# Product brief: 50-litre crop-spraying drone

**Who and why**
- Spray contractors who treat wet, steep or tall crops that tractors damage. One or two people work from a pickup and need many short flights a day.

**Product**
- An electric, remotely controlled spraying drone that folds for transport.

**Spraying**
- 50 L (50 kg) of liquid per flight
- At least 14 L/min, with droplet size adjustable in flight
- Fill openings no higher than 1.0 m

**Flight**
- Take-off mass 110 kg at most
- At least 6 minutes with a full tank
- No more than 13.5 kW in a loaded hover
- Must use our field pack: 66.6 V, 30 Ah, 13.5 kg, body 320 × 136 × 320 mm, hung by two side tongues and changed without tools

**Handling**
- One person folds it by hand, propellers on, to fit 2.5 × 1.0 × 1.2 m
- It must not start with an arm unlocked
- Unfolded and full, it stands on a 15° slope
- It survives landings at three times its weight

**Environment**
- Crop chemicals, sun, dust and daily hosing down

**Business**
- 1,000 a year
- Production cost below €8,000 without the pack

**The maker**
- We are an airframe maker with casting, moulding and metalworking shops, and we assemble by hand.
- Our moulding shop runs no carbon-filled grades, and no moulded wall may exceed 6 mm.

**Design reasoning**

**What the brief loads onto the airframe**

1. **Design mass and thrust.** Liquid takes 50 kg and the pack 13.5 kg. I aim for 95 kg at take-off, under the 110 kg ceiling. Each rotor is rated for 490 N, so four give 1,960 N, or 1.8 times the weight at the ceiling (1,079 N). A landing at three times that weight puts 3 × 1,079 / 4 = 809 N on each foot.

**Rotors large enough for the pack, small enough for the pickup**

2. **Four propellers of 1.42 m.** At 95 kg their ideal hover power is 7.3 kW, or 13.5 kW at 54% overall efficiency.
   - Propellers of 1.0 m would need 1.42 times as much, about 19 kW.
   - Propellers of 1.7 m add 0.14 m of blade at each end of the folded package and need longer arms, which takes it past 2.5 m.
   - Six rotors of 1.16 m have the same area and could survive a motor failure, but they need two more motors, controllers and hinges. The cost aim rules them out.

3. **Direct drive.** Hover takes about 16 N m per rotor. The 138 mm outrunner gives 17 N m rated and 33 N m peak, so there is no gearbox. Full thrust uses all of that peak. Two 6004 bearings carry the shaft, and 490 N of lift is a tenth of one bearing's static rating.

4. **Nylon blades in two shots.** Carbon-filled grades are excluded, so the blades are PA6-GF30 with a 21 mm root. A ribbed core is moulded first and the blade over it, which keeps the walls of both shots under 6 mm. I estimate up to 44 MPa at full thrust, still to be proved on a whirl stand.

**Four arms that must pass each other**

5. **Front arms fold over, rear arms fold under.** The hinges on one side are 616 mm apart, but the arms are 683 and 814 mm long, so they overlap when folded.
   - Upright pins at one height would make the tubes collide.
   - Folding straight down fails because the rear hinges are only 489 mm above the floor.
   - So the front hinges stand 109 mm higher, and the pins lean forward by 10° in front and 7° behind. The front arms rise as they go back, and the rear arms sink as they come forward.

6. **Hinge and latch.** At full thrust a rear hinge carries 490 N × 0.814 m = 399 N m. Broad faces take the compression. One hook and one knuckle share the pull, 399 / 0.059 / 2 = 3.4 kN each. The lever is therefore hardened 42CrMo4, and its hooks go 3.6° past centre. An eccentric catch pin sets the draw. A sprung trigger holds the lever, and a magnet on it faces a switch in the tube, which blocks arming.

7. **Friction for one-handed folding.** A 5 kg arm on a leaning pin swings with about 5 N m. The friction washer holds about 15 N m, so the arm stays where it is left.

8. **Carbon arm tubes, 50 × 46 mm.** At the rear socket's mouth the stress is 490 × 668 / 3,480 mm³ = 94 MPa.

**A frame round the tank and pack**

9. **Two rails with the tank between them.** Aluminium boxes of 60 × 25 × 2.5 mm stand 370 mm apart, which takes the 320 mm pack and its guides. The tank's belly hangs between them and its shoulders lie on them. A frame above the tank would raise the arms by some 0.25 m. Carbon plates would save mass, but sawn boxes and extrusions serve the cost aim better.

10. **Pack behind the tank.** It slides down two guides and is held by a plunger, clear of both fillers. The price is balance: I estimate that each rear rotor carries 1.10 times its share when full and 1.16 when empty.

11. **Bent-tube legs.** Each leg is one 30 × 1.5 mm tube. Treated as a cantilever it sees 809 N × 133 mm / 912 mm³, about 120 MPa, against a yield of 276 MPa. With the liquid's centre 560 mm up and the narrower pair of feet 239 mm off centre, it tips at about 23°.

**Liquid and droplets**

12. **Two spinning discs under the rear rotors.** Fixed nozzles tie droplet size to flow, whereas a disc sets it by speed. Behind the nose, the spray stays away from the front radar and camera. Taking 8 L/min to the rim at 15,000 rpm needs 0.133 kg/s × 1,571 rad/s × (0.039 m)² = 0.32 N m, the motor's whole rating. The flight controller therefore allows 15,000 rpm only up to 7 L/min per disc, which is the brief's flow, and 13,000 rpm at 8 L/min. Either takes about 0.28 N m. The liquid cools the motor's seat.

13. **Two 8 L/min pumps on one sump.** At 2 bar each delivers 27 W of hydraulic power from a 100 W motor. The tank's floor slopes at 13° toward the sump.

**Leads and hoses through a fold**

14. **The arms carry their leads and hoses inside.** Hover draws 13,500 / 66.6 = 203 A through a 400 A blade socket. Supply leads run through rails, hinges and tubes. Each hose enters at a rear hinge. In the tubes they lie in a loose helix, three turns in front and four behind, which pays out as the arm folds.

**Making, at 1,000 aircraft a year**

- Die casting in A380: hinge bases, sockets, pod shells, bell caps, motor carriers, leg sockets. One hinge base and one pair of pod shells serve all four corners, so each die makes 4,000 a year. The castings need draft and even walls; only fits, seats and holes are machined.
- Injection moulding: blades, clips, stalks and clamps in PA6-GF30; covers in ASA for sun; fillers and sump in PP.
- Rotational moulding: the HDPE tank, whose hollow form needs no core.
- Laser cutting and bending: decks, brackets, straps.
- Turning: pins, shafts, atomiser motor seats.
- Investment casting: latch levers. Milling: propeller hubs. Tube bending: legs. Pressed rubber: feet, clip liners, stalk caps.
- Bought: stators and magnet rings, atomiser motors, controllers, bearings, carbon tubes, pumps, radars, camera, connectors.

**Assembly**

1. Fit hinge bases, clips and guides to the rails, then bolt in the three cross members.
2. Add decks, electronics and lower trays.
3. Fit the legs and cross tubes.
4. Lower in the tank with its pumps, strap it and plug it up.
5. Pin on the arms, draw the leads through and set the catch pins.
6. Clamp on the pods, then add atomisers, covers, propellers and pack.

**Service**

- The tank lifts out after two thumb screws and its plugs and hoses.
- The sump's cap brings out the filter and drains the tank.
- Each atomiser hangs on one bolt and wing nut.

**Check against the brief**

- 50 L: met; about 55 L to the necks.
- 14 L/min: to be tested. The pumps are rated for 16 L/min together, before losses in hoses and valves. Droplet range: to be tested.
- Fill height: met, 0.86 m over the lids against 1.0 m.
- 110 kg: not yet shown. The aim is 95 kg, but a piece-by-piece sum comes nearer 102 kg, or 103.3 kg with stronger stators. The hinge corners' metal has to be added to that, and the first aircraft weighed.
- 6 minutes: to be tested. 80% of 2.0 kWh gives 7.1 minutes at 95 kg and about 6.4 at 102 kg.
- 13.5 kW: missed at the 102 kg of that sum (about 15 kW). Some 7 kg must come out, plus about 1.3 kg for stronger stators and whatever the hinge corners add, and even at 95 kg it is only just reached, if the 54% holds; that has yet to be measured.
- Field pack: fits as drawn, and changes without tools. Its 320 mm body has 0.4 mm of play at each side. Whether that covers the tolerances of pack, guides and frame has to be worked out, and the pack's must be asked of the brief's writer, whose pack it is.
- Folded size: met, about 2.2 × 0.85 × 1.0 m with blades laid along the arms, against 2.5 × 1.0 × 1.2 m. By hand, a front arm takes up to (15 + 5) N m / 0.683 m = 29 N at the pod; the lever's force is still to be measured.
- No start with an arm unlocked: to be tested.
- 15° slope: met, about 23°. With one side folded I expect only about 11° toward the open side, so fold on level ground. Where a steep field offers none, fold the downhill side first and open it last, which keeps the weight uphill.
- Landing: to be tested. The leg has margin on four feet; if two take it all, it sees about 236 MPa of its 276 MPa. Sockets and joints need a drop test.
- Chemicals, sun, dust and hosing: to be tested. The hub board is drawn bare, in a nose that is open behind and slotted below, so it must first be potted or coated.
- €8,000: not costed. Shared castings, nylon blades, box rails and four rotors serve it, but priced parts and assembly hours must settle it before release.
- Moulded walls up to 6 mm: missed in the foot, whose rubber is 22 − 14.9 = 7.1 mm thick under the leg. Its pad must be hollowed. Missed too in the atomiser stalk's rim, which is 28.5 − 21.8 = 6.7 mm thick at its four inner ribs. The rim's outer radius must shrink by 1 mm.

**Weak spots, accepted or still to mend**

- With a full tank the rear motors hover at about 17.6 N m at 95 kg, and at about 19 N m at 102 kg. Both are above their 17 N m rating until some liquid is gone. A motor lost to heat brings it down, so the stators must be rated for at least 21 N m, which covers the 20.4 N m at the 110 kg ceiling but adds mass. A stack of 31 mm in place of 25 mm would give 17 × 31 / 25 = 21.1 N m, for some 1.3 kg more on the four motors. Room for its 6 mm has to be worked out: below it lie the phase leads, and a taller bell lifts the propellers, which must still pass each other when folded.
- Within its rating the atomiser motor has only 0.04 N m left for friction, which has still to be measured.
- The rear hinge bases come close to A380's yield in one corner at full thrust, by estimate. They are proof-loaded first. That corner must also be thickened until it keeps a cast flight part's margin at full thrust. By how much has to be worked out from the casting's stresses, with the room that the lever and leads need.
- Front and rear propeller tips pass about 65 mm apart. How much of that arm flex and hinge play can use up has to be worked out before release.
- Losing one motor means losing the aircraft, and it could fall on someone. The flight controller then cuts the other three at once instead of speeding them up. If they still carry three quarters of the weight for a full second, they can throw it at 7.4 m/s.
   - It flies no higher than 10 m above the ground and no faster than 7 m/s. At 14.4 m/s in the worst direction it comes down 44 m away on a 30° slope, and its own reach adds 2 m. The crew therefore draw its fence 50 m clear of any place open to people.
   - The crew stand 30 m back. Within 50 m of them it keeps below 3 m and 3 m/s, which shortens the 46 m to 23 m. All these distances are level: down a 30° slope the 23 m is 27 m along the ground. Where the crop is too tall for 3 m, they stand 60 m back, which on that slope is still 52 m level.
   - The cut has still to be timed on a tether. If the rotors push for longer than that second, the distances must grow.

**Not yet safe to fly**

The model that follows has neither the stronger stators, nor the thicker hinge corners, nor the lighter build. All three hold up its release, the last because 13.5 kW is the brief's limit; which parts can give up the 7 kg has to be worked out. The motor cut holds it up too, until it has been timed.

design.py (build123d, millimetres) builds the pieces and their assembly, and ends with product, the parts list, where each made piece names the folder of its shop programs. Its other words: bodies: what moves as one, the first standing still; joins: how the copies of a body hold; joints: a tree, each at 0 in the pose drawn; stops: copies that meet at the end of a range; springs: their two ends; cables: drawn only; order: each copy with the way it comes from, and how far; show: about six seconds of the product at work; bends: pressed aside as the other moves; limbs: a latch, tab or flap that bends as part of its piece; carries: the load of its use; yearly: how many are made in a year; spec: the ratings, loads, sizes and flows of such a product; drives: what moves each axis; tools: tool points with their payload; balances: it walks, flies, swims or balances. Part 1 of 5:

FILE: design.py
"""Folding 50-litre spraying quadcopter with two spinning-disc atomisers.

x is to the aircraft's left, y toward the tail, z up. Pairs run left, right; sets of four run
front left, front right, rear left, rear right. Covers, decks and tank are lofted in aircraft
coordinates; every other piece has an origin of its own.
"""
import functools
from bisect import bisect
from math import atan2, cos, degrees, radians, sin, tan

from build123d import *


CUT = Mode.SUBTRACT
SIDES = (1, -1)
ARMS = ((1, 0), (-1, 0), (1, 1), (-1, 1))  # side, and 0 front or 1 rear

# Arms; pairs of values are front, rear
arm_sweep = 36  # from the x axis
hinge_x, hinge_y, hinge_z = 258, (-388, 228), (598, 489)  # middle of the hinge's mating face
hinge_lean = (10, 7)  # the pins lean forward: front arms fold up, rear arms fold down
arm_length, pod_cant = (683, 814), (7, 4)
fold_angle = 130
tube_d, tube_bore = 50, 46
helix_start, helix_turns = (215, 180), (3, 4)  # of the leads and hose in the tube

arm_folded = (0, 0, 0, 26)
rotor_parked = (112, 133, 113, 172)
blade_lag = ((-5, 6), (11, -9), (3, -3), (-12, 9))
rotor_hand = (-1, 1, 1, -1)  # 1 turns anticlockwise from above

# Frame
rail_in, rail_w, rail_h, rail_wall, rail_r = 185, 25, 60, 2.5, 3.5
rail_out = rail_in + rail_w
rail_front = -380
member_w, member_h, member_wall, member_port = 30, 50, 1.8, 16
member_y = (-235, 147, 333)
rail_rear = member_y[2] + member_w / 2
harness_y = -305  # where the signal leads leave the rails
rivet_nut_z = 20  # the rails' rivet nuts stand in the corners, clear of the leads
deck_t = 2.5
deck_screw_x = (45, 112)
deck_washer = (7.6, 4.4, 1.8)  # a wedge-locking pair under each of the decks' screws
stay_run, stay_w, stay_foot = 150, 14, 17  # two stays prop each deck from the underside of its cross member

# Hinge: x along the arm, y toward the fold, z along the pin
base_height = hinge_x - rail_out
base_bolt_mid, base_bolt_x, base_bolt_y = 40, 18, 14
backing_t, dowel_d, dowel_h = 4, 8, 3.5
pin_y, pin_d, knuckle_r = 35, 12, 17
fork_gap, fork_body, fork_w = 62, 71, 78
lug_in, lug_out, friction_t, bush_d = 21, 29, 1.5, 14
lever_pivot, lever_pin_d, catch_at, catch_d = (-10, -39), 8, (12, -40.4), 8  # shut, the catch pin lies 3.6 degrees past centre
catch_seat, catch_throw = 10, 0.8  # the catch pin is an eccentric, which sets the draw
lever_swing, lever_length, lever_w, lever_t, hook_t = 30, 172, 58, 2, 5.5
trigger_slot, trigger_travel, keeper_l = (136, 165), 5, 22
magnet_x = 120
socket_box, socket_seat = (20, 80), 66
socket_haunch, socket_floor = ((10, 20.5), (2, 20)), (4.5, 7)  # inside; the rear arms are longer and heavier, so the walls under their knuckles and sleeves are thicker
tube_pin = 24  # from the socket's mouth
spring_wire, spring_r, spring_pitch, spring_leg, spring_angle, spring_set = 1.4, 5.2, 1.5, 11.4, 1608, 16.3

# Arm clips: x outward, y up, about the folded tube
clip_reach, clip_w, clip_bore = (255, 162), 22, 60  # the rear clips stand where these hinges lay the tubes
clip_screw_y, clip_screw_z, clip_mouth = 14, 19, 45

# Pod: x outward along the tube, z along the rotor
pod_wall, pod_low_wall, pod_gap, pod_deck, pod_floor = 1.7, 1.5, 0.5, 52, -36
pod_inboard, tube_end, peg_x = -132, -56, -96
end_saddle_x = tube_end - 2.5
pod_bolts = [(x, s * y) for x, y in ((-118, 32.5), (-69, 32.5), (64, 44)) for s in SIDES]
pod_head_top = [((88, 0, 0), (88, 30, 0), (87, 0, 30)), ((88, 38, 0), (40, 82, 0), (39.5, 81, 30)),
                ((40, 82, 0), (-35, 82, 0), (0, 81, 30)), ((-35, 82, 0), (-82, 40, 0), (-34.5, 81, 30)),
                ((87, 0, 30), (87, 30, 30), (73, 0, 52)), ((87, 37.5, 30), (39.5, 81, 30), (33, 70, 52)),
                ((40, 81, 30), (-35, 81, 30), (0, 70, 52)), ((-34.5, 81, 30), (-81, 39.5, 30), (-29, 71, 52)),
                ((-82, 0, 0), (-82, 30, 0), (-78, 0, 52)), ((0, 0, pod_deck), (9, 0, pod_deck), (0, 9, pod_deck))]
pod_neck_top = [((pod_inboard, 0, 0), (pod_inboard, 9, 0), (pod_inboard + 1, 0, 40)), ((-100, 42, 0), (-50, 42, 0), (-50, 41, 40)),
                ((-100, 0, 40), (-50, 0, 40), (-50, 9, 40)), ((-40, 0, 0), (-40, 9, 0), (-41, 0, 40))]
pod_head_low = [((88, 0, 0), (88, 30, 0), (75, 0, -36)), ((88, 38, 0), (40, 82, 0), (32, 70, -36)),
                ((40, 82, 0), (-35, 82, 0), (0, 81.8, -10)), ((-35, 82, 0), (-82, 40, 0), (-32, 76, -36)),
                ((40, 81.8, -10), (-35, 81.8, -10), (0, 50, -36)), ((-82, 0, 0), (-82, 30, 0), (-78, 0, -36)),
                ((0, 0, pod_floor), (9, 0, pod_floor), (0, 9, pod_floor))]
pod_neck_low = [((pod_inboard, 0, 0), (pod_inboard, 9, 0), (pod_inboard + 9, 0, -40)), ((-100, 42, 0), (-50, 42, 0), (-50, 41, -40)),
                ((-100, 41.5, -15), (-50, 41.5, -15), (-50, 20, -40)), ((-100, 0, -40), (-50, 0, -40), (-50, 9, -40)), ((-60, 0, 0), (-60, 9, 0), (-64, 0, -40))]
pod_vent_x, pod_vent_y = range(-24, 33, 14), (59, 70)
stalk_x, stalk_z = 8, -80
mount_screws = [(x, side * 30) for x in (38, -6, -50) for side in SIDES]  # the first four also hold a stalk's bracket
mount_t = 1.5
hose_exit, lead_exit = (63, 0), (63, 21)
arm_plug_x = -12
lamp_x, lamp_z, lamp_screws = -106, 40, [(-97, 16), (-97, -16)]
lamp_lead, phase_x = (-90.5, 7), -37

# Motor and propeller, in the pod's coordinates
bell_d, ring_bore, ring_z, bell_top, bell_vents = 148, 144, (54, 93), 106, 14
stator_d, stator_bore, stator_z = 138, 104, (63, 88)
bearing_bore, bearing_d, bearing_w, bearing_z = 20, 42, 12, (52, 76)  # 6004
housing_seat, shaft_seat = bearing_d - 0.02, bearing_bore + 0.01  # N7 and k5
carrier_top, carrier_pcd = 92, 76
carrier_screws = [(carrier_pcd / 2 * cos(radians(a)), carrier_pcd / 2 * sin(radians(a))) for a in range(45, 360, 90)]
shaft_head, shaft_head_h, shaft_tip = 30, 5, 27
hub_t, hub_screws = 10, [(a * 22, b * 24) for a in SIDES for b in SIDES]
blade_pivot, root_d, root_t, sleeve_d, washer_t, wave_h, hub_plate_t = 48, 36, 21, 12, 1.5, 0.8, 4
sleeve_h = root_t + 2 * washer_t + wave_h
hub_top = bell_top + hub_t
blade_z = hub_top + washer_t + root_t / 2
blade_swing = 96
# A blade's eye, shank and neck are sized for glass-filled nylon, and are thicker than carbon-filled ones
# station, leading edge, chord, height, pitch angle, thickness
blade_rows = [(6, 16, 32, 0, 0, 20.4), (28, 16.5, 33, 0, 0, 20), (60, 20, 46, -1, 8, 20), (105, 31, 86, 1, 16, 11), (155, 37, 98, 1.5, 17.5, 7.4),
              (235, 35, 85, 1, 16, 6.3), (350, 29, 68, -1, 13, 5.7), (470, 22, 54, -5.5, 11, 4.2), (570, 14, 42, -11, 9.5, 3.3),
              (622, 9, 35, -16, 8.5, 2.7), (648, 4, 28, -21, 8, 2.1), (663, -2, 19, -28, 8, 1.6)]
# A blade is moulded in two shots, its ribbed core first, so that the solid root cools without voids
core_spans = [(0.06, 0.94), (0.06, 0.94), (0.06, 0.86), (0.06, 0.64), (0.09, 0.54), (0.12, 0.48), (0.18, 0.42), (0.2, 0.4), (0.2, 0.4)]  # shares of the chord at the first stations
core_end, core_cover, core_land, core_pips, core_pin_d = 330, 2, 1.4, ((8, 0.18), (8, 0.44), (11, 0.3)), 10
core_web, core_eye_t, core_ring_d, core_rib_w, core_rib_chamfer = 3.5, 4.4, 23, 2.8, 0.3
core_ribs, core_rib_x = (4, 11, 18, 25), (0, 28, 60, 93)  # the ribs stand so far behind the core's front edge, and run straight between these stations

# Atomiser, below the stalk's pivot
stalk_flat, stalk_wall, cheek_t, cheek_washer = 19, 3.5, 4, 1.5
stalk_profile = [(25, 16), (25, -18), (18.5, -46), (18.5, -107), (28.5, -127.5), (28.5, -131)]
housing_r, housing_top, seat_top, inlet_z, riser_x = 29, -131, -152, -166, 41
housing_screw_z, seat_screw_x, drain_z = -137, 15, -149.5
spindle_d, spindle_seal = 8, (16, 4)
disc_d, disc_floor, disc_hub, disc_vanes = 78, -206, 12, 36
stalk_swing = (-5, 90)  # it folds under the arm for transport

# Legs: each is bent in one plane, which splays out and toes out
leg_d, leg_wall, leg_r = 30, 1.5, 115
leg_x, leg_splay, leg_toe = 252, 9.8, 1.2
leg_start, leg_heading = (-272, 566), 239.5
leg_bends = (52, 112, -43.5, -39, 157.5, -15.5)
leg_feeds = [373, 48, 100, 252, None, 150, 84]  # the missing one brings both feet to one height
foot_h, foot_w = 22, 24
tee_z, tee_reach, tee_l, tee_ear = 114, 31, 44, -25
end_seat, end_length, end_bolt = 19, 56, 42
leg_seat, leg_bolt, leg_hole, socket_screws = 54, 30, 6, (21, 36)

# Nose
cover_wall, cover_r, seam_z, tray_floor, tray_rear = 2, 6, 666, 550, -253
nose_tray = [((0, -481, 666), (80, -481, 666), (0, -477, 584)), ((84, -478, 666), (206, -411, 666), (203, -408, 584)),
             ((206, -411, 666), (206, -300, 666), (203, -411, 584)), ((0, -477, 586), (80, -477, 586), (0, -449, 550)),
             ((84, -474, 584), (203, -408, 584), (100, -434, 550)), ((203, -400, 584), (203, -300, 584), (174, -300, 550)),
             ((0, 0, tray_floor), (9, 0, tray_floor), (0, 9, tray_floor))]
radar_bay = [(-500, 677), (-447, 601.5), (-410, 601.5), (-408, 530), (-500, 530)]
radar_bay_w, radar_y = 94, -431
floor_slot, floor_slot_x, floor_slot_y = (44, 20), 32, range(-360, -270, 28)
nose_lid = [((0, -481, 666), (80, -481, 666), (0, -467, 720)), ((84, -478, 666), (206, -411, 666), (155, -414, 730)),
            ((206, -411, 666), (224, -210, 666), (222, -210, 720)), ((206, -411, 678), (221, -250, 726), (156, -409, 733)),
            ((0, -467, 719), (100, -467, 719), (0, -250, 778)), ((0, -250, 778), (100, -250, 778), (0, -205, 764)),
            ((0, -205, 612), (100, -205, 612), (0, -209, 766))]
crest_z = 782
nose_crest = [((0, -450, 722), (60, -450, 722), (0, -429, 776)), ((69, -447, 722), (66, -250, 722), (56, -428, 776)),
              ((0, -428, 777), (50, -428, 777), (0, -260, 783)), ((0, -262, 783), (50, -262, 783), (0, -236, 745)),
              ((0, 0, 704), (9, 0, 704), (0, 9, 704)), ((0, 0, crest_z), (9, 0, crest_z), (0, 9, crest_z))]
lid_rim = [(-520, seam_z + 0.5), (-374, seam_z + 0.5), (-362, 654), (-300, 654), (-272, 627), (-225, 613), (-170, 610)]
lid_posts, lid_post_h = [(s * x, y) for x, y in ((32, -388), (125, -262)) for s in SIDES], 150
tray_posts, tray_post_h = [(s * x, y) for x, y in ((100, -372), (90, -275)) for s in SIDES], 40
antenna_x, antenna_y, camera_y = 138, -383, -392
controller_y, module_x, module_y, module_ear, nose_gnss = -335, 118, -318, 34, (0, -385)
hub_board, hub_board_y = (140, 52), -275
hub_plugs = {"front left": (52, -17), "front right": (-52, -17), "rear left": (52, 17), "rear right": (-52, 17), "radar": (33, -18), "radio": (-29, -18), "camera": (-40, -18), "level": (58, 0), "flow": (-58, 0),
             "trunk": (32, 17), "controller sensors": (11, 17), "controller drives": (-11, 17), "supply A": (-25, 18), "supply B": (-37, 18)}

# Tail
tail_front, tail_floor, tail_ridge = 354, 372, 623
tail_cover = [((0, 354, 480), (100, 354, 480), (0, 358, 600)), ((185, 354, 480), (185, 590, 480), (182, 354, 560)),
              ((181, 360, 600), (182, 585, 556), (160, 375, 622)), ((0, 375, 626), (100, 375, 626), (0, 580, 586)),
              ((0, 358, 600), (100, 358, 600), (0, 376, 626)), ((0, 600, 480), (100, 600, 480), (0, 595, 560)),
              ((0, 595, 562), (100, 595, 562), (0, 572, 588)), ((185, 572, 480), (158, 600, 480), (182, 570, 560)),
              ((0, 0, tail_ridge), (9, 0, tail_ridge), (0, 9, tail_ridge))]
tail_tray = [((0, 354, 475), (100, 354, 475), (0, 358, 372)), ((103, 354, 475), (185, 452, 475), (101, 358, 372)),
             ((185, 400, 475), (185, 590, 475), (182, 400, 400)), ((185, 572, 475), (158, 600, 475), (182, 570, 400)),
             ((0, 600, 475), (100, 600, 475), (0, 597, 400)), ((182, 400, 398), (182, 590, 398), (160, 400, 372)),
             ((0, 598, 436), (100, 598, 436), (0, 518, 372)), ((0, 0, tail_floor), (9, 0, tail_floor), (0, 9, tail_floor))]
tail_posts, tail_post_h = [(s * 128, y) for y in (440, 545) for s in SIDES], 100
belly_posts, belly_post_h = [(s * x, y) for x, y in ((85, 400), (110, 497)) for s in SIDES], 90
busbar_x, busbar_w, busbar_t, busbar_h = 22, 16, 5, 16
busbar_y, lug_y = (374, 464), (392, 410, 428, 446)
power_board, power_board_y = (200, 90), 536
power_plugs = {"supply": (0, -29), "left disc": (88, -24), "left pump": (88, -1), "right disc": (-88, -24), "right pump": (-88, -1), "trunk": (60, 38),
               "rear radar": (36, 38), "terrain radar": (16, 38), "battery": (-16, 38), "spreader": (-36, 38), "scale": (-58, 38)}
foam_t, foam_fitted = 2, 1.4  # the tail's gasket
# Each lead passes the tail's gasket through a tight hole of its own: x, y and diameter; those of the first row on both sides
side_ports = {"front +": (162, 452, 6.5), "front -": (150, 452, 6.5), "rear +": (162, 464, 6.5), "rear -": (150, 464, 6.5), "disc": (162, 476, 5), "nose": (150, 476, 5), "pump": (150, 488, 4)}
odd_ports = {"terrain radar": (70, 442, 4), "spreader": (88, 446, 4), "scale": (98, 446, 4)}
board_inset, board_post_h, board_t = 5, 8, 1.6
rear_radar_y, terrain_y, tail_gnss = 530, 450, (-95, 470)

# Battery
battery_w, battery_y, battery_z = 320, (172, 308), (312, 632)
guide_y, guide_z, guide_slot, guide_t, guide_depth = 244, (422, 570), 30, 3.5, 24.6  # the pack has 0.4 of play each way
tongue_x, plunger_z, plunger_boss, plunger_travel = 178, 552, 10, 6
blade_size, blade_play = (4, 20, 20), 0.8  # of the battery's plug

# Tank
tank_wall, tank_r, sump_y, sump_z = 3, 14, -42, 280
tank_vee = 13  # slope of the floor toward the sump
tank_low = [((0, -194, 600), (100, -194, 600), (0, -181, 310)), ((122, -181, 320), (174, -128, 320), (132, -194, 600)),
            ((181, 0, 560), (181, 90, 560), (178, 0, 425)), ((178, -120, 425), (178, 90, 445), (128, -120, 306)),
            ((40, 0, sump_z), (40, 90, sump_z), (140, 0, sump_z + 100 * tan(radians(tank_vee)))), ((0, 0, sump_z), (9, 0, sump_z), (0, 9, sump_z)),
            ((0, 124, 560), (100, 124, 560), (0, 120, 420)), ((179, 80, 450), (156, 121, 450), (181, 84, 560)),
            ((0, 120, 420), (100, 120, 420), (0, 16, sump_z)), ((0, 0, 640), (9, 0, 640), (0, 9, 640))]
tank_high = [((0, -197, 600), (100, -197, 600), (0, -192, 750)), ((140, -197, 600), (208, -130, 600), (137, -193, 750)),
             ((208.6, 0, 560), (208.6, 90, 560), (207.2, 0, 720)), ((0, 160, 540), (100, 160, 540), (0, 157, 706)),
             ((0, 158, 709), (100, 158, 709), (0, 85, 782)), ((207, 0, 736), (207, 90, 736), (165, 0, 790)),
             ((0, -193, 745), (100, -193, 745), (0, -120, 834)), ((0, -120, 834), (100, -120, 834), (0, 60, 822)),
             ((40, -120, 834), (40, 60, 822), (170, -120, 795)), ((0, 50, 826), (100, 50, 826), (0, 90, 775))]
tank_flute = [((0, -167, 250), (9, -167, 250), (0, -174, 600)), ((32, -167, 250), (68, -200, 250), (31, -174, 600)), ((0, -174, 578), (9, -174, 578), (0, -200, 596))]
tank_blend = 4
neck_at, neck_lean, neck_size, throat_d, filler_d = (141, -28, 828), 10, (130, 168), 106, 90
collar_screws = [(a * 36, b * 56) for a in SIDES for b in SIDES]
filler_pin, filler_swing = (-99, 11), 199
lid_catch_y, lid_catch_bite, lid_catch_swing = 95, 1.5, 7
seal_t, gasket_t, gasket_hole, level_seal_t = 2, 3, 10.4, 2.5  # the gaskets, of closed-cell EPDM, are squeezed to the inserts' flanges
sump_size, sump_h, sump_screws = (56, 50), 38, [(a * 17, b * 35) for a in SIDES for b in SIDES]
sump_neck, drain_thread, drain_seal, filter_d = 9, (36, 2), 1.6, 30
buffer_x, buffer_lengths = 100, (28, 11)  # front and rear
pump_z, pump_end, pump_screw_y, pump_foot_x, pump_foot_y, bracket_t = 255, 134, 15, 110, 33, 2
strap_y, strap_z, level_z = -30, 600, 322
cable_clip_y = (-290, -150, -8)


# ---------------------------------------------------------------- Sketches and features

def outline(points, r=0):
    """A polygon; a third figure in a point is that corner's own radius."""
    with BuildSketch() as sketch:
        Polygon(*[p[:2] for p in points], align=None)
        for p in points:
            if radius := p[2] if len(p) > 2 else r:
                fillet(sketch.vertices().sort_by_distance(p[:2])[0], radius)
    return sketch.sketch


def oblong(x0, x1, y0, y1, r=0):
    return outline([(x0, y0), (x1, y0), (x1, y1), (x0, y1)], r)


def centred(w, h, r=0, x=0, y=0):
    return oblong(x - w / 2, x + w / 2, y - h / 2, y + h / 2, r)


def rib_plan(stations, y=0):
    """A strip along x, from (x, width) points."""
    return outline([(x, y - w / 2) for x, w in stations] + [(x, y + w / 2) for x, w in reversed(stations)])


def disc(d, x=0, y=0):
    with BuildSketch() as sketch, Locations((x, y)):
        Circle(d / 2)
    return sketch.sketch


def hexagon(across_flats):
    with BuildSketch() as sketch:
        RegularPolygon(across_flats / 2, 6, major_radius=False)
    return sketch.sketch


def both_sides(half):
    """The points of a symmetric outline, from those with x > 0."""
    return half + [(-p[0], *p[1:]) for p in reversed(half)]


def prism(sketch, start, end, draft=0, plane=Plane.XY):
    """The sketch from start to end along the plane's normal; it leans in by the draft toward end."""
    solid = Solid.extrude(sketch.face(), (0, 0, end - start))
    if draft:
        walls = [f for f in solid.faces() if f.bounding_box().size.Z > 1e-3]
        solid = solid.draft(walls, Plane.XY, draft if end > start else -draft)
    return plane.location * Pos(0, 0, start) * solid


def pad(sketch, start, end, draft=0, plane=Plane.XY, mode=Mode.ADD):
    add(prism(sketch, start, end, draft, plane), mode=mode)


def pocket(sketch, start, end, draft=0, plane=Plane.XY):
    pad(sketch, start, end, draft, plane, CUT)


def revolved(profile, at=Location()):
    """A body of revolution about z from (radius, z) points."""
    return at * Solid.revolve(Face(Wire.make_polygon([(r, 0, z) for r, z in profile])), 360, Axis.Z)


def turn(profile, at=Location(), mode=Mode.ADD):
    add(revolved(profile, at), mode=mode)


def faceted(facets, radius, inset=0, across=(-1, 1, 1)):
    """A convex body under mirrored facets of three points each, its edges rounded, moved in by inset."""
    facets = [[Vector(*(v * m for v, m in zip(p, flip))) for p in facet] for facet in facets for flip in ((1, 1, 1), across)]
    level = lambda facet: max(p.Z for p in facet) - min(p.Z for p in facet) < 1e-6
    corners = [p for facet in facets if not level(facet) for p in facet]
    middle = sum(corners, Vector()) / len(corners)
    low, high = (Vector(*(pick(tuple(p)[k] for p in corners) + margin for k in range(3))) for pick, margin in ((min, -25), (max, 25)))
    core, done = Solid.make_box(*(high - low), Plane(low)), []
    for a, b, c in facets:
        normal = (b - a).cross(c - a).normalized()
        normal *= 1 if normal.dot(a - middle) > 0 else -1
        if all((normal - other).length > 1e-6 for other in done):
            core = core.split(Plane(a - normal * radius, z_dir=normal), Keep.BOTTOM)
            done.append(normal)
    return core.offset_3d([], radius - inset, kind=Kind.ARC)


def facing(at, z_dir, x_dir=None):
    return Location(Plane(at, x_dir=x_dir, z_dir=z_dir))


def point(place, x=0, y=0, z=0):
    return (place * Pos(x, y, z)).position


def way(place, x=0, y=0, z=0):
    return point(place, x, y, z) - place.position


TAP_DRILL = {3: 2.5, 4: 3.3, 5: 4.2, 6: 5, 8: 6.8}
UP, DOWN = (0, 0, 1), (0, 0, -1)


def hole(at, along, d, depth, **more):
    return {"at": tuple(Vector(at)), "along": tuple(Vector(along)), "d": d, "depth": depth, **more}


def tapped(at, along, size, thread, depth):
    return hole(at, along, TAP_DRILL[size], depth, tap=size, tap_depth=thread)


def drill(holes):
    """Drilled holes with their points; threads at the major diameter."""
    cutters = []
    for h in holes:
        r, depth = h.get("ream", h["d"]) / 2, h["depth"]
        mouth = [(h["tap"] / 2, 0), (h["tap"] / 2, h["tap_depth"]), (r, h["tap_depth"])] if "tap" in h else [(r, 0)]
        cutters.append(revolved([(0, 0), *mouth, (r, depth), (0, depth + 0.6 * r)], facing(h["at"], h["along"])))
    add(cutters, mode=CUT)


def thread(d, pitch, start, end, male=False):
    return {"male": male, "d": d, "pitch": pitch, "from": start, "to": end}


# ---------------------------------------------------------------- Skeleton

def arm_frame(side, rear):
    """The mating face of a hinge: x along the locked arm, z up the pin."""
    heading = arm_sweep if rear else -arm_sweep
    return Pos(side * hinge_x, hinge_y[rear], hinge_z[rear]) * Rot(X=hinge_lean[rear]) * Rot(Z=heading if side > 0 else 180 - heading)


def fold_way(side, rear):
    """1 if the arm folds anticlockwise from above."""
    return -side if rear else side


def hinge_frame(side, rear):
    return arm_frame(side, rear) * Rot(X=0 if fold_way(side, rear) > 0 else 180)


def socket_frame(side, rear, folded):
    return hinge_frame(side, rear) * Pos(0, pin_y) * Rot(Z=folded) * Pos(0, -pin_y)


base_to_hinge = facing((0, 0, base_height), (0, 1, 0), (-sin(radians(arm_sweep)), 0, cos(radians(arm_sweep))))
arms = [arm_frame(*arm) for arm in ARMS]
hinges = [hinge_frame(*arm) for arm in ARMS]
bases = [at * base_to_hinge.inverse() for at in hinges]
sockets = [socket_frame(*arm, folded) for arm, folded in zip(ARMS, arm_folded)]
upright = [at * Rot(X=0 if fold_way(*arm) > 0 else 180) for at, arm in zip(sockets, ARMS)]
pods = [at * Pos(arm_length[rear]) * Rot(X=-side * pod_cant[rear]) for at, (side, rear) in zip(upright, ARMS)]
rotors = [at * Rot(Z=parked) for at, parked in zip(pods, rotor_parked)]
pivots = [at * Rot(Z=180 * k) * Pos(blade_pivot) for at in rotors for k in (0, 1)]
blades = [at * Pos(Z=blade_z) * Rot(Z=lag) for at, lag in zip(pivots, sum(blade_lag, ()))]
stalks = [at * Pos(stalk_x, 0, stalk_z) for at in pods[2:]]

rail_start, rail_end = point(bases[0], base_bolt_mid), point(bases[2], base_bolt_mid)
rail_slope = degrees(atan2(rail_start.Z - rail_end.Z, rail_end.Y - rail_start.Y))


def rail_z(y):
    return rail_start.Z - (y - rail_start.Y) * tan(radians(rail_slope))


rails = [Pos(side * (rail_in + rail_w / 2), 0, rail_z(0)) * Rot(X=-rail_slope) for side in SIDES]
members = [Pos(0, y, rail_z(y)) for y in member_y]
nose_deck, tail_deck = (rail_z(member_y[k]) + member_h / 2 for k in (0, 2))  # their undersides


def clip_frame(side, rear):
    """On the folded tube: x outward, y up."""
    centre = point(socket_frame(side, rear, fold_angle), clip_reach[rear])
    lean = radians(hinge_lean[rear])
    return facing(centre, Vector(0, cos(lean), sin(lean)) * -side, (side, 0, 0))


def clip_foot(rear):
    """Where the rail's middle line passes the clip, in the clip's x and y."""
    at = clip_frame(1, rear)
    up = way(at, y=1)
    y = (rail_z(at.position.Y) - at.position.Z) / (up.Z + up.Y * tan(radians(rail_slope)))
    return rail_out - at.position.X, y


clips = [clip_frame(*arm) for arm in ARMS]


def leg_route():
    """The leg's feeds, and the places (x along the tube) where its straights start and end."""
    def walk(feeds):
        at, stops = Pos(*leg_start) * Rot(Z=leg_heading), []
        for feed, bend in zip(feeds, (*leg_bends, 0)):
            stops.append((at, at * Pos(feed)))
            r = leg_r if bend > 0 else -leg_r
            at = at * Pos(feed, r) * Rot(Z=bend) * Pos(0, -r)
        return stops
    trial = walk([feed or 0 for feed in leg_feeds])
    fall = point(trial[4][1], y=leg_r).Y - point(trial[1][1], y=leg_r).Y
    feeds = [feed or round(fall / -way(trial[4][0], 1).Y, 2) for feed in leg_feeds]
    return feeds, walk(feeds)


leg_feeds, leg_stops = leg_route()
leg_lows = [point(leg_stops[k][1], y=leg_r) - (0, leg_r) for k in (1, 4)]
leg_lift = foot_h - leg_lows[0].Y * cos(radians(leg_splay))
legs = [Pos(side * leg_x, 0, leg_lift) * Rot(Z=side * leg_toe) * Rot(Y=-side * leg_splay) * Plane.YZ.location for side in SIDES]
leg_ends = (leg_stops[0][0], leg_stops[-1][1] * Rot(Z=180))  # x runs into the tube
feet = [Pos(point(legs[side < 0], *leg_lows[rear])) * Rot(Z=side * leg_toe) * facing((0, 0, 0), (0, -side, 0), (side, 0, 0)) for side, rear in ARMS]


def leg_socket_frame(side, rear):
    """On the cross member's face under the tube's end: z out of the face, y up the leg."""
    end = legs[side < 0] * leg_ends[rear]
    out = Vector(0, 1 if rear else -1, 0)
    return facing((end.position.X, member_y[2 * rear] + out.Y * member_w / 2, end.position.Z), out, out.cross(way(end, 1)))


def leg_axis(rear):
    """The tube's end in its socket: z runs down the leg."""
    end = leg_socket_frame(1, rear).inverse() * legs[0] * leg_ends[rear]
    return Plane(end.position, x_dir=(1, 0, 0), z_dir=way(end, 1))


def tee_frame(side, rear):
    """Where a cross tube meets a leg: y along the leg, x toward the other leg."""
    start = legs[side < 0] * leg_stops[4 if rear else 2][0]
    along = way(start, 1)
    return facing(start.position + along * (tee_z - start.position.Z) / along.Z, Vector(-side, 0, 0).cross(along), along.cross(Vector(-side, 0, 0).cross(along)))


leg_sockets = [leg_socket_frame(*arm) for arm in ARMS]
tees = [tee_frame(*arm) for arm in ARMS]
tube_ends = [facing(point(at, tee_reach), way(at, z=1), (-side, 0, 0)) for at, (side, rear) in zip(tees, ARMS)]
cross_lengths = [2 * (tube_ends[k].position.X - end_seat) for k in (0, 2)]
necks = [Pos(side * neck_at[0], *neck_at[1:]) * Rot(Y=side * neck_lean) for side in SIDES]
pumps = [Pos(0, sump_y, pump_z) * Rot(Y=0 if side > 0 else 180) for side in SIDES]
pump_brackets = [Pos(0, sump_y, pump_z) * Rot(Z=0 if side > 0 else 180) * Pos(pump_end) for side in SIDES]


# ---------------------------------------------------------------- Frame

base_bolts = [(base_bolt_mid + a * base_bolt_x, b * base_bolt_y) for a in SIDES for b in SIDES]
strap_screws, guide_screws = ([(y, rail_z(y) + s * rivet_nut_z) for s in (-1, 1)] for y in (strap_y, guide_y))
RIVET_NUT = {3: (5, 12), 5: (7, 17)}  # closed-end: diameter and length


def clip_seats(side, rear):
    """On the rail, under the two of a clip's four holes that lie near the rail's edges; z points out."""
    x, y = clip_foot(rear)
    seats = [clip_frame(side, rear) * facing((x, y + a * clip_screw_y, b * clip_screw_z), (1, 0, 0)) for a in SIDES for b in SIDES]
    return sorted(seats, key=lambda at: abs(at.position.Z - rail_z(at.position.Y)))[2:]


def rail_holes(side):
    """The crush sleeves pass the near wall and stand on the far one; those of the hinges fit both."""
    inward, outer, inner = Vector(-side, 0, 0), side * rail_out, side * rail_in
    holes = []
    for y in member_y:
        for z in (rail_z(y) - member_port, rail_z(y) + member_port):
            holes += [hole((outer, y, z), inward, 12.2, 6), hole((inner, y, z), -inward, 8.5, 6)]
    for rear in (0, 1):
        base = bases[2 * rear + (side < 0)]
        for x, y in base_bolts:
            holes += [hole(point(base, x, y, -rail_w), -inward, 11.7, 6, ream=12), hole(point(base, x, y, -rail_w), -inward, dowel_d - 0.2, rail_w + 3, ream=dowel_d)]
        holes.append(hole(point(base, base_bolt_mid), inward, 24, 6))
        holes += [hole(at.position, inward, RIVET_NUT[5][0], 6) for at in clip_seats(side, rear)]
    holes.append(hole((inner, harness_y, rail_z(harness_y) + 12), -inward, 20, 6))
    holes += [hole((outer, y, z), inward, RIVET_NUT[5][0], 6) for y, z in strap_screws]
    holes += [hole((inner, y, z), -inward, RIVET_NUT[5][0], 6) for y, z in guide_screws]
    own = rails[side < 0].inverse()
    holes = [{**h, "at": tuple(point(own, *h["at"]))} for h in holes]
    return holes + [hole((0, y, -rail_h / 2), UP, RIVET_NUT[3][0], 5) for y in cable_clip_y]


rail_span = [y / cos(radians(rail_slope)) for y in (rail_front, rail_rear)]


def make_rail(side):
    lean = rail_h * tan(radians(rail_slope))
    with BuildPart() as rail:
        with BuildSketch(Plane.XZ):
            RectangleRounded(rail_w, rail_h, rail_r)
            RectangleRounded(rail_w - 2 * rail_wall, rail_h - 2 * rail_wall, rail_r - rail_wall, mode=CUT)
        extrude(amount=450, both=True)
        ends = [(rail_span[0] + lean, -rail_h), (rail_span[1] + lean, -rail_h), (rail_span[1] - lean, rail_h), (rail_span[0] - lean, rail_h)]
        pad(outline(ends), -rail_w, rail_w, plane=Plane.YZ, mode=Mode.INTERSECT)  # both ends stand upright
        drill(rail_holes(side))
    return rail.part


def member_section():
    """An extruded box with a screw port under its top and its bottom."""
    with BuildSketch() as section:
        RectangleRounded(member_w, member_h, 2)
        RectangleRounded(member_w - 2 * member_wall, member_h - 2 * member_wall, 1.5, mode=CUT)
        with Locations((0, member_port), (0, -member_port)):
            Circle(6.2)
        with Locations((0, member_port + 5), (0, -member_port - 5)):
            Rectangle(8, 6)
        with Locations((0, member_port), (0, -member_port)):
            Circle(TAP_DRILL[8] / 2, mode=CUT)
    return section.sketch


def member_holes(k):
    holes = [tapped((side * rail_in, 0, z), (-side, 0, 0), 8, 17, 19) for side in SIDES for z in (-member_port, member_port)]
    if k != 1:
        holes += [tapped((side * x, 0, member_h / 2), DOWN, 4, 9, 11) for side in SIDES for x in deck_screw_x]
        holes += [tapped((side * deck_screw_x[0], 0, -member_h / 2), UP, 4, 9.5, 11) for side in SIDES]
        for at in leg_sockets[k:k + 2]:
            at = members[k].inverse() * at
            for y in socket_screws:
                holes += [hole(point(at, 0, y, -member_w), way(at, z=1), 10.2, 24.6), hole(point(at, 0, y), way(at, z=-1), 6.6, 8)]
    return holes


def make_member(k):
    with BuildPart() as member:
        pad(member_section(), -rail_in, rail_in, plane=Plane.YZ)
        drill(member_holes(k))
    return member.part


def make_ring(outer, bore, length):
    """Sleeves, spacers and plain washers, standing on z = 0."""
    with BuildPart() as ring:
        with BuildSketch():
            Circle(outer / 2)
            Circle(bore / 2, mode=CUT)
        extrude(amount=length)
    return ring.part


frame_sleeve = (12, 9, rail_w - rail_wall)  # crush sleeves
member_sleeve = (10, 7, member_w - member_wall)
hinge_sleeve_d, hinge_sleeve_bore = 11.98, 6.2


def make_hinge_sleeve():
    """Ties the rail's two walls together; its small end goes on into the hinge base as a dowel."""
    r, dowel, bore, shoulder, end = hinge_sleeve_d / 2, dowel_d / 2 - 0.01, hinge_sleeve_bore / 2, rail_w - rail_wall, rail_w + dowel_h
    with BuildPart() as sleeve:
        turn([(bore, 0), (r, 0), (r, shoulder - 0.3), (r - 0.3, shoulder), (dowel, shoulder), (dowel, end - 0.4), (dowel - 0.4, end), (bore, end)])
    return sleeve.part


def backing_blank():
    """Spreads the pull of a hinge's screws to the rail's top and bottom."""
    half = [(23.5, -20), (23.5, 22), (-20, 39)]
    with BuildSketch() as blank:
        add(outline(half + [(-x, -y) for x, y in half], 4))
        Circle(11, mode=CUT)
        with GridLocations(2 * base_bolt_x, 2 * base_bolt_y, 2, 2):
            Circle(3.3, mode=CUT)
    return blank.sketch


def make_backing_plate():
    with BuildPart() as plate:
        extrude(backing_blank(), backing_t)
    return plate.part


stay_knees = (stay_foot + 2, stay_run - 12)
stay_angle = degrees(atan2(member_h, stay_knees[1] - stay_knees[0]))


def make_stay():
    """Its origin is on the cross member's underside; x runs out under the deck."""
    (low, high), shift, r = stay_knees, bracket_t * tan(radians(stay_angle / 2)), 2 * bracket_t
    with BuildPart() as stay:
        pad(outline([(-8, -bracket_t), (low + shift, -bracket_t, r + bracket_t), (high + shift, member_h - bracket_t, r), (stay_run + 8, member_h - bracket_t),
                     (stay_run + 8, member_h), (high, member_h, r + bracket_t), (low, 0, r), (-8, 0)]), -stay_w / 2, stay_w / 2, plane=SIDE_VIEW)
        for x in (0, stay_run):
            pocket(disc(4.5, x), -3, member_h + 1)
    return stay.part


stay_ends = [[(side * deck_screw_x[0], member_y[2 * rear] + (stay_run if rear else -stay_run)) for side in SIDES] for rear in (0, 1)]


# ---------------------------------------------------------------- Hinge

SIDE_VIEW = Plane((0, 0, 0), x_dir=(1, 0, 0), z_dir=(0, -1, 0))  # sketch in x and z
base_pin, base_lever = point(base_to_hinge, 0, pin_y), point(base_to_hinge, *lever_pivot)
base_front, base_back, base_back_h, base_floor, base_draft = -39, 68, 35, 4, 0.6
lever_back, lever_heel, lever_eye = 13, 8.6, 8.2  # from the lever's pivot to its outer face, to its end and round its inner side
fork_face, fork_face_z = lug_out + 1 + friction_t, base_pin.Z - knuckle_r - 0.5  # milled flat
pin_head = (16, 10)
base_holes = [hole((x, y, 0), UP, dowel_d - 0.2, dowel_h + 1, ream=dowel_d) for x, y in base_bolts] + [tapped((x, y, 0), UP, 6, 24.5, 26) for x, y in base_bolts] + [
    hole((base_pin.X, -45, base_pin.Z), (0, 1, 0), pin_d - 0.3, 90, ream=pin_d), hole((base_pin.X, -45, base_pin.Z), (0, 1, 0), pin_head[0] - 0.5, 20, ream=pin_head[0]),
    *[hole((base_lever.X, s * 45, base_lever.Z), (0, -s, 0), lever_pin_d - 0.2, 45, ream=lever_pin_d - 0.03) for s in SIDES]]


def cheek_reliefs():
    """Under each knuckle the thick cheek is hollowed from its foot, between two ribs."""
    return [prism(oblong(base_pin.X - 12, base_pin.X + 12, *sorted((side * (fork_body / 2 - 0.3), side * 46)), 2), 0, fork_face_z - 8, 1) for side in SIDES]


def cast_base():
    """A fork that stands on the rail, thickened under both pins; z points out of the rail."""
    widen = base_pin.Z * tan(radians(base_draft))
    edge, heel = point(base_to_hinge, 0, -39), point(base_to_hinge, 0, pin_y - knuckle_r - 0.5)
    shut, opened = (base_to_hinge * Pos(*lever_pivot) * Rot(Z=-angle) for angle in (0, lever_swing))
    stop, end = point(shut, -5, -lever_back - 0.02), point(opened, -lever_heel - 0.02)
    ledge_x = end.X + (base_floor - end.Z) * way(opened, y=1).X / way(opened, y=1).Z
    tangent = (base_pin.X + knuckle_r * cos(radians(30)), base_pin.Z + knuckle_r * sin(radians(30)))
    with BuildPart() as plan:
        pad(oblong(base_front + 1, base_back, -fork_body / 2 - widen, fork_body / 2 + widen, 4), 0, 90, base_draft)
        for start, stop_x in ((base_front, -14), (base_pin.X - knuckle_r - 2, base_pin.X + knuckle_r + 2)):
            pad(oblong(start, stop_x, -fork_w / 2 - widen, fork_w / 2 + widen, 2.5), 0, 90, base_draft)
    with BuildPart() as base:
        with BuildSketch(SIDE_VIEW):
            Polygon((-50, 0), (80, 0), (80, 12), tangent, (base_pin.X, base_pin.Z), (heel.X, heel.Z), (edge.X, edge.Z), (-50, 8), align=None)
            with Locations((base_pin.X, base_pin.Z)):
                Circle(knuckle_r)
        extrude(amount=50, both=True)
        add(plan.part, mode=Mode.INTERSECT)
        half = fork_gap / 2 + (90 - base_pin.Z) * tan(radians(base_draft))
        pocket(oblong(-12, base_back - 4, -half, half, 3), 90, base_floor, base_draft)  # room for the leads
        pocket(oblong(base_back - 10, base_back + 2, 0.1 - half, half - 0.1), 90, base_back_h, base_draft)
        # The shut lever lies on the bar in front; the open one stands with its heel against the ledge
        pocket(oblong(-60, -16.1, -half, half), 90, stop.Z, base_draft)
        pocket(oblong(stop.X, -17.2, -fork_gap / 2 + 0.9, fork_gap / 2 - 0.9), stop.Z + 0.1, base_floor, 1)
        pocket(oblong(stop.X + 0.1, ledge_x, -fork_gap / 2 + 1, fork_gap / 2 - 1), base_floor, -1, 1)
        for x, y in base_bolts:  # the front bosses are tied to the side walls, the rear ones to the back wall
            if x < base_bolt_mid:
                pad(disc(12.8, x, y), 1, 22, 1.2)
                pad(oblong(x - 2.7, x + 2.7, *sorted((y, y / abs(y) * (fork_body / 2 - 2)))), 1, 21.5, 1.2)
            else:
                pad(oblong(x - 6.3, base_back - 1, y - 6.3, y + 6.3, 2.5), 1, 18, 1.5)
            pocket(disc(4.8, x, y), 22, 0, 1.2)
        pocket(disc(24.5, base_bolt_mid), base_floor + 1, -1, 1.5)
        add(cheek_reliefs(), mode=CUT)
    return base.part


def make_hinge_base():
    with BuildPart() as base:
        add(cast_base())
        pocket(oblong(0, 60, -fork_face, fork_face), fork_face_z, 90)
        drill(base_holes)
    return base.part


catch_lug = (15, lever_w / 2 - hook_t - 0.6)
catch_axis = (catch_at[0], catch_at[1] + catch_throw)
catch_screw = facing((*catch_axis, sum(catch_lug) / 2), (1, 0, 0))
catch_flat, catch_flat_w = (26, 36), 8  # a cast step under the lever, square to the set screw


def socket_holes(rear):
    end, reach = socket_box[rear] + socket_seat, catch_flat[rear] - catch_at[0]
    return [hole((0, pin_y, 40), DOWN, bush_d - 0.5, 78, ream=bush_d), hole((*catch_axis, 30), DOWN, catch_seat - 0.2, 60, ream=catch_seat),
            tapped(point(catch_screw, z=reach), (-1, 0, 0), 4, reach - 2, reach - 0.5), *[hole((end - tube_pin, 0, s * 30), (0, 0, -s), 5, 8) for s in SIDES]]


def socket_hollow(rear):
    y, z = socket_haunch[rear]
    return prism(outline([(-29, -33, 11), (y, -33, 6), (24, -z, 6), (24, z, 6), (y, 33, 6), (-29, 33, 11)]), -knuckle_r, socket_box[rear] - socket_floor[rear], 0.8, Plane.YZ)


def socket_reliefs(reach):
    """Room for the fork's two knuckles."""
    foot = pin_y - knuckle_r - 0.7
    forks = [prism(outline([(-1, foot), (6.5, foot + 0.5), (14.5, 23.8), (19, 30), (19.5, reach), (-1, reach)]), s * (lug_out - 0.5), s * 40) for s in SIDES]
    return [fork & prism(oblong(0, 60, *sorted((s * (lug_out + 0.4), s * 50))), 0, 20, 0.6, Plane.YZ) for fork, s in zip(forks, SIDES)]


def knuckle_cores():
    """They also form the flat seats of the bushes' flanges."""
    r = bush_d / 2 - 0.4
    return [revolved([(0, 0), (r - 0.5, 0), (r, s * lug_out), (11.3, s * lug_out), (11.9, s * 70), (0, s * 70)], Pos(0, pin_y)) for s in SIDES]


def lug_pair(points, inner, outer):
    """Two lugs that are thickest at the parting, x = 0."""
    lugs = []
    for side in SIDES:
        slab = oblong(-60, 60, *sorted((side * inner, side * outer)))
        lugs.append(prism(outline(points), 0, side * 40) & (prism(slab, 0, 90, 0.6, Plane.YZ) + prism(slab, 0, -20, 0.6, Plane.YZ)))
    return lugs


socket_r = 29.3


def cast_socket(rear):
    box, end, r = socket_box[rear], socket_box[rear] + socket_seat, knuckle_r - 0.5
    gusset = [(62, 27), (62, 20)] if rear else [(52, 19), (52, 12), (box - 1, 12), (box - 1, 20)]
    with BuildPart() as socket:
        pad(outline([(-33, -36.5, 9), (11.5, -36.5), (28.5, -21.5), (31, -10), (31, 10), (28.5, 21.5), (11.5, 36.5), (-33, 36.5, 9)], 6), 0, box, 0.8, Plane.YZ)
        turn([(0, box - 2), (socket_r, box - 2), (socket_r - 0.6, end - 16), (socket_r - 1.2, end - 14), (socket_r - 1.4, end), (0, end)], Plane.YZ.location)
        add(socket_reliefs(33), mode=CUT)
        add(lug_pair([(-r, pin_y - r, r - 0.1), (15, pin_y - r), (19, 26), (r, pin_y + r - 0.3, r - 0.1), (-r, pin_y + r, r - 0.1)], lug_in, lug_out + 0.4))
        add(lug_pair([(0, 20), *gusset[::-1], (9, pin_y + 13), (0, pin_y + 14)], lug_in - 0.8, lug_in + 4.5))
        pad(disc(21, 0, pin_y), -lug_in - 2, lug_in + 2)
        for z in (-13, -6.5, 0, 6.5, 13):  # the leads bend round these ribs, at three diameters
            add(prism(disc(2 * r, 0, 24.1 + r), z - 2, z + 2) & prism(oblong(0, pin_y + r, z - 1.5, z + 1.5), 0, -20, 1.5, Plane.YZ))
        step = [(catch_flat[rear], catch_axis[1] - s * catch_flat_w / 2) for s in SIDES]
        add(lug_pair([(0, -22), (0, -49.4), (18, -49, 6), *step, (66 if rear else 42, -22), (30, -16), (10, -16)], *catch_lug))
        add([socket_hollow(rear), *knuckle_cores()], mode=CUT)
        turn([(0, box - socket_floor[rear] - 1.5), (22, box - socket_floor[rear] - 1.5), (22.1, box), (24.1, box), (24.8, end - 1.5), (25.8, end), (0, end)], Plane.YZ.location, CUT)
    return socket.part


def make_socket(rear):
    with BuildPart() as socket:
        add(cast_socket(rear))
        pocket(disc(tube_d + 0.1), socket_box[rear], socket_box[rear] + socket_seat + 1, plane=Plane.YZ)
        drill(socket_holes(rear))
    return socket.part


catch_fit, catch_half, catch_tommy = catch_seat - 0.05, lever_w / 2 + 0.5, hole((0, 6, 0), (0, -1, 0), 3, 13)


def make_catch_pin():
    """Turned by a bar in its cross hole, it moves its two ends toward the hooks or away."""
    with BuildPart() as pin:
        pad(disc(catch_fit), -catch_lug[1], catch_lug[1])
        pad(disc(catch_d, 0, -catch_throw), -catch_half, catch_half)
        chamfer(pin.edges().group_by(Axis.Z)[0] + pin.edges().group_by(Axis.Z)[-1], 0.5)
        drill([catch_tommy])
    return pin.part


lever_face, lever_end = lever_pivot[1] - lever_back, lever_pivot[0] - lever_heel
lever_outside = [(lever_end - 1, lever_face), (30, lever_face), (92, -38.5), (lever_length, -34)]

lever_tip = facing((*lever_outside[-1], 0), Vector(lever_outside[-1][1] - lever_outside[-2][1], lever_outside[-2][0] - lever_length, 0), Vector(*lever_outside[-1]) - Vector(*lever_outside[-2]))
trigger_screw = -3.8
lever_holes = [hole((*lever_pivot, s * 30), (0, 0, -s), lever_pin_d + 0.2, 10) for s in SIDES] + [
    hole((magnet_x, -45, 0), (0, 1, 0), 3.4, 15), hole(point(lever_tip, trigger_screw, 0, 1), way(lever_tip, z=-1), 3.2, 5)]
magnet_seat, magnet_grip = -33.4, 5


def cast_lever():
    """Two hooked ribs under a tapering blade, in the hinge's coordinates. The hooks draw the arm in by 0.8 and go over centre."""
    x, y, r = *catch_at, catch_d / 2
    hook = [(lever_end - 1, lever_face + 1), (lever_end, lever_pivot[1]), (lever_end + 3, -35), (x - r - 1.4, -35), (x - r - 0.5, y - r - 0.4, 3.5),
            (x + r - 0.04, y - r - 0.4, 3.5), (x + r + 0.04, -35, 1.2), (x + r + 3, -35, 1), (36, -49.7), (30, lever_face + 1)]
    half = [(lever_end, lever_w / 2), (36, lever_w / 2, 12), (108, 12, 60), (lever_length - 0.5, 11, 6)]
    with BuildPart() as lever:
        pad(outline(hook), -40, 40)
        pad(disc(2 * lever_eye, *lever_pivot), -40, 40)
        pocket(centred(120, lever_w - 2 * hook_t), 30, 56, plane=SIDE_VIEW)
        pad(outline(lever_outside + [(px, py + lever_t) for px, py in reversed(lever_outside)]), -40, 40)
        pad(outline([*half, *[(p[0], -p[1], *p[2:]) for p in reversed(half)]]), 56, 28, plane=SIDE_VIEW, mode=Mode.INTERSECT)
        pocket(oblong(*trigger_slot, -6, 6, 2), 30, 42, plane=SIDE_VIEW)
        pad(disc(12, magnet_x), 35.5, -magnet_seat, plane=SIDE_VIEW)
        pad(disc(7, magnet_x), 35.5, magnet_grip - magnet_seat, plane=SIDE_VIEW)
    return lever.part


def make_lever():
    with BuildPart() as lever:
        add(cast_lever())
        drill(lever_holes)
    return lever.part


trigger_bolt, trigger_window = (-4.2, -6.6), (trigger_slot[0] - lever_length + 2, trigger_slot[1] - lever_length - 2)


def make_trigger_case():
    """The lever's safety catch, in the slot at its tip: z out of the lever's outer face."""
    start, end = trigger_window
    with BuildPart() as case:
        pad(oblong(start - 3, -0.8, -7.5, 7.5, 2), trigger_bolt[1], -lever_t)
        pad(oblong(start - 1.6, end + 1.5, -5.7, 5.7, 2), -lever_t, 0)
        pocket(oblong(start, end, -4.6, 4.6), trigger_bolt[1], 0)
        pocket(oblong(start, 0, -4.1, 4.1), trigger_bolt[1], trigger_bolt[0] + 0.1)
        pocket(disc(3, trigger_screw), trigger_bolt[0], 0)
    return case.part


def make_trigger():
    """Its spring holds it out under the keeper; the finger that lifts the lever first draws it back."""
    (top, low), (start, end) = trigger_bolt, trigger_window
    heel = start + trigger_travel
    with BuildPart() as bolt:
        pad(outline([(heel, low), (trigger_travel - 2, low), (trigger_travel, top - 0.4), (trigger_travel, top), (end, top), (end, -3), (heel + 4, -3), (heel + 3, 1), (heel, 1)]), -4, 4, plane=SIDE_VIEW)
    return bolt.part


keeper_x = lever_length + 1.4
keeper_lip = -point(lever_tip, 1, 0, trigger_bolt[0]).Y + 0.15


def keeper_tunnel():
    return prism(oblong(-keeper_lip - 0.12, -tube_d / 2 - 1.4, -4.8, 4.8), keeper_l + 1, 0, 0.55, Plane.YZ)


def make_keeper():
    """A saddle on the tube, with a bridge for the trigger; x runs out along the arm."""
    with BuildPart() as keeper:
        pad(disc(tube_d + 4.4) & oblong(-40, -15, -12, 12), 0, keeper_l, 0.6, Plane.YZ)
        with BuildPart() as bridge:
            pad(oblong(-keeper_lip - 3, -20, -7.5, 7.5, 1.5), 0, keeper_l, 1, Plane.YZ)
            pad(outline([(0, -15), (0, -40), (1, -40), (keeper_l - 4, -tube_d / 2), (keeper_l - 4, -15)]), -9, 9, mode=Mode.INTERSECT)
        add(keeper_tunnel(), mode=CUT)
        pocket(disc(tube_d + 0.5), keeper_l, 0, 0.55, Plane.YZ)
    return keeper.part


pin_length, pin_fit = lug_out + 1 + fork_w / 2 - 1.5, pin_d - 0.02  # short of the far cheek's face, so that its screw draws the knuckle onto the friction washer
pin_hole = tapped((0, 0, -pin_length), UP, 6, 13, 16)


def make_hinge_pin():
    """Its head slides in the near cheek and bears on the knuckle."""
    (head_d, head_h), r = pin_head, pin_fit / 2
    head = head_d / 2 - 0.01
    with BuildPart() as pin:
        turn([(0, head_h), (head - 0.5, head_h), (head, head_h - 0.5), (head, 0.4), (head - 0.4, 0), (r, 0), (r, 0.6 - pin_length), (r - 0.6, -pin_length), (0, -pin_length)])
        drill([pin_hole])
    return pin.part


def make_lever_spring():
    """A torsion spring about z; its first leg runs along +y into the coil."""
    coil = Edge.make_helix(spring_pitch, spring_pitch * spring_angle / 360, spring_r)
    with BuildPart() as spring:
        with BuildSketch(Plane(coil @ 0, z_dir=coil % 0)):
            Circle(spring_wire / 2)
        sweep(path=coil, is_frenet=True)
        for end, sign in ((0, -1), (1, 1)):
            pad(disc(spring_wire - 0.04), -0.15, spring_leg, plane=Plane(coil @ end, z_dir=Vector((coil % end).X, (coil % end).Y) * sign))
    return spring.part


clip_foot_t, clip_jaw, clip_r = 4, 15, 34.6


def clip_outline(rear):
    """The truss between the foot and the jaws."""
    x, y = clip_foot(rear)
    if rear:
        return [(x + 2, y + 26), (x + 12, y + 26), (2, 34), (0, -34), (-46, -36), (-64, -12), (-70, y - 28), (x + 2, y - 26)]
    return [(x + 2, y - 26), (x + 9, y - 26), (8, -32), (-8, 33), (-28, 24), (x + 2, -14)]


def clip_cells(rear):
    """The pockets between the ribs."""
    with BuildSketch() as cells:
        add(outline(clip_outline(rear)))
        Circle(clip_r)
        offset(amount=-2.4, kind=Kind.INTERSECTION)
        Circle(clip_bore / 2 + 2.8, mode=CUT)
        with Locations((-39, 0)), GridLocations(19, 1, 3, 1):
            Rectangle(2.2, 400, mode=CUT)
        with GridLocations(1, 21, 1, 13):
            Rectangle(400, 2.2, mode=CUT)
    return [cell for cell in cells.faces() if cell.area > 4]


def clip_holes(rear):
    x, y = clip_foot(rear)
    return [hole((x + 8, y + a * clip_screw_y, b * clip_screw_z), (-1, 0, 0), 5.5, 10) for a in SIDES for b in SIDES]


def moulded_clip(rear):
    x, y = clip_foot(rear)
    with BuildPart() as clip:
        for side in SIDES:
            pad(outline(clip_outline(rear)), 0, side * clip_w / 2, 0.7)
            pad(disc(2 * clip_r) & oblong(-40, clip_jaw, -40, 40), 0, side * clip_w / 2, 0.7)
            pad(oblong(x, x + clip_foot_t, y - 25, y + 25), 0, side * 26, 0.55)
        for side in SIDES:
            pocket(disc(clip_bore + 0.3), side * (clip_w / 2 + 1), 0, 0.7)
            add([prism(cell, side * (clip_w / 2 + 0.1), side * 1.4, 0.7) for cell in clip_cells(rear)], mode=CUT)
    return clip.part


def make_clip(rear):
    with BuildPart() as clip:
        add(moulded_clip(rear))
        drill(clip_holes(rear))
    return clip.part


def make_clip_liner():
    with BuildPart() as liner:
        with BuildSketch():
            Circle(clip_bore / 2)
            Circle(tube_d / 2, mode=CUT)
            with Locations((20, 0)):
                Rectangle(40, clip_mouth, mode=CUT)
            with Locations((clip_jaw + 18, 0)):
                Rectangle(40, 80, mode=CUT)
        extrude(amount=clip_w / 2, both=True)
    return liner.part


# ---------------------------------------------------------------- Pod

@functools.cache
def pod_body(top, inset):
    head, neck = (pod_head_top, pod_neck_top) if top else (pod_head_low, pod_neck_low)
    return faceted(head, 4, inset, (1, -1, 1)) + faceted(neck, 4, inset, (1, -1, 1))


def tube_room():
    return prism(disc(tube_d), -220, tube_end, plane=Plane.YZ)


def pod_half(top):
    """A shell with saddles for the tube and bosses for the pinch bolts."""
    s, wall = (1, pod_wall) if top else (-1, pod_low_wall)
    with BuildPart() as inside:
        for x in (-105, peg_x + 10, end_saddle_x if top else -69):
            pad(centred(4, 76 if x > -80 else 90, x=x), s * 54, 0, 0.9)
        r = 6 if top else 7.7
        for x, y in pod_bolts:  # those in the neck run out into its wall
            low, high = sorted((y - r * y / abs(y), y * (1.6 if x < -100 else 1) + r * y / abs(y)))
            pad(oblong(x - r, x + r, low, high, r - 0.1), s * 54, 0, 0.9)
        add(pod_body(top, wall / 2), mode=Mode.INTERSECT)
    with BuildPart() as shell:
        add(pod_body(top, 0))
        add(pod_body(top, wall), mode=CUT)
        add(inside.part)
        split(bisect_by=Plane.XY.offset(s * pod_gap / 2), keep=Keep.TOP if top else Keep.BOTTOM)
        add(tube_room(), mode=CUT)
    return shell.part


pod_pad, pod_pad_out = pod_deck - 5, 33.5  # seats for the motor's screws
deck_rib_at, deck_rib_t, deck_rib_foot, deck_rib_reach = 20, pod_wall, pod_deck - 11.5, 85
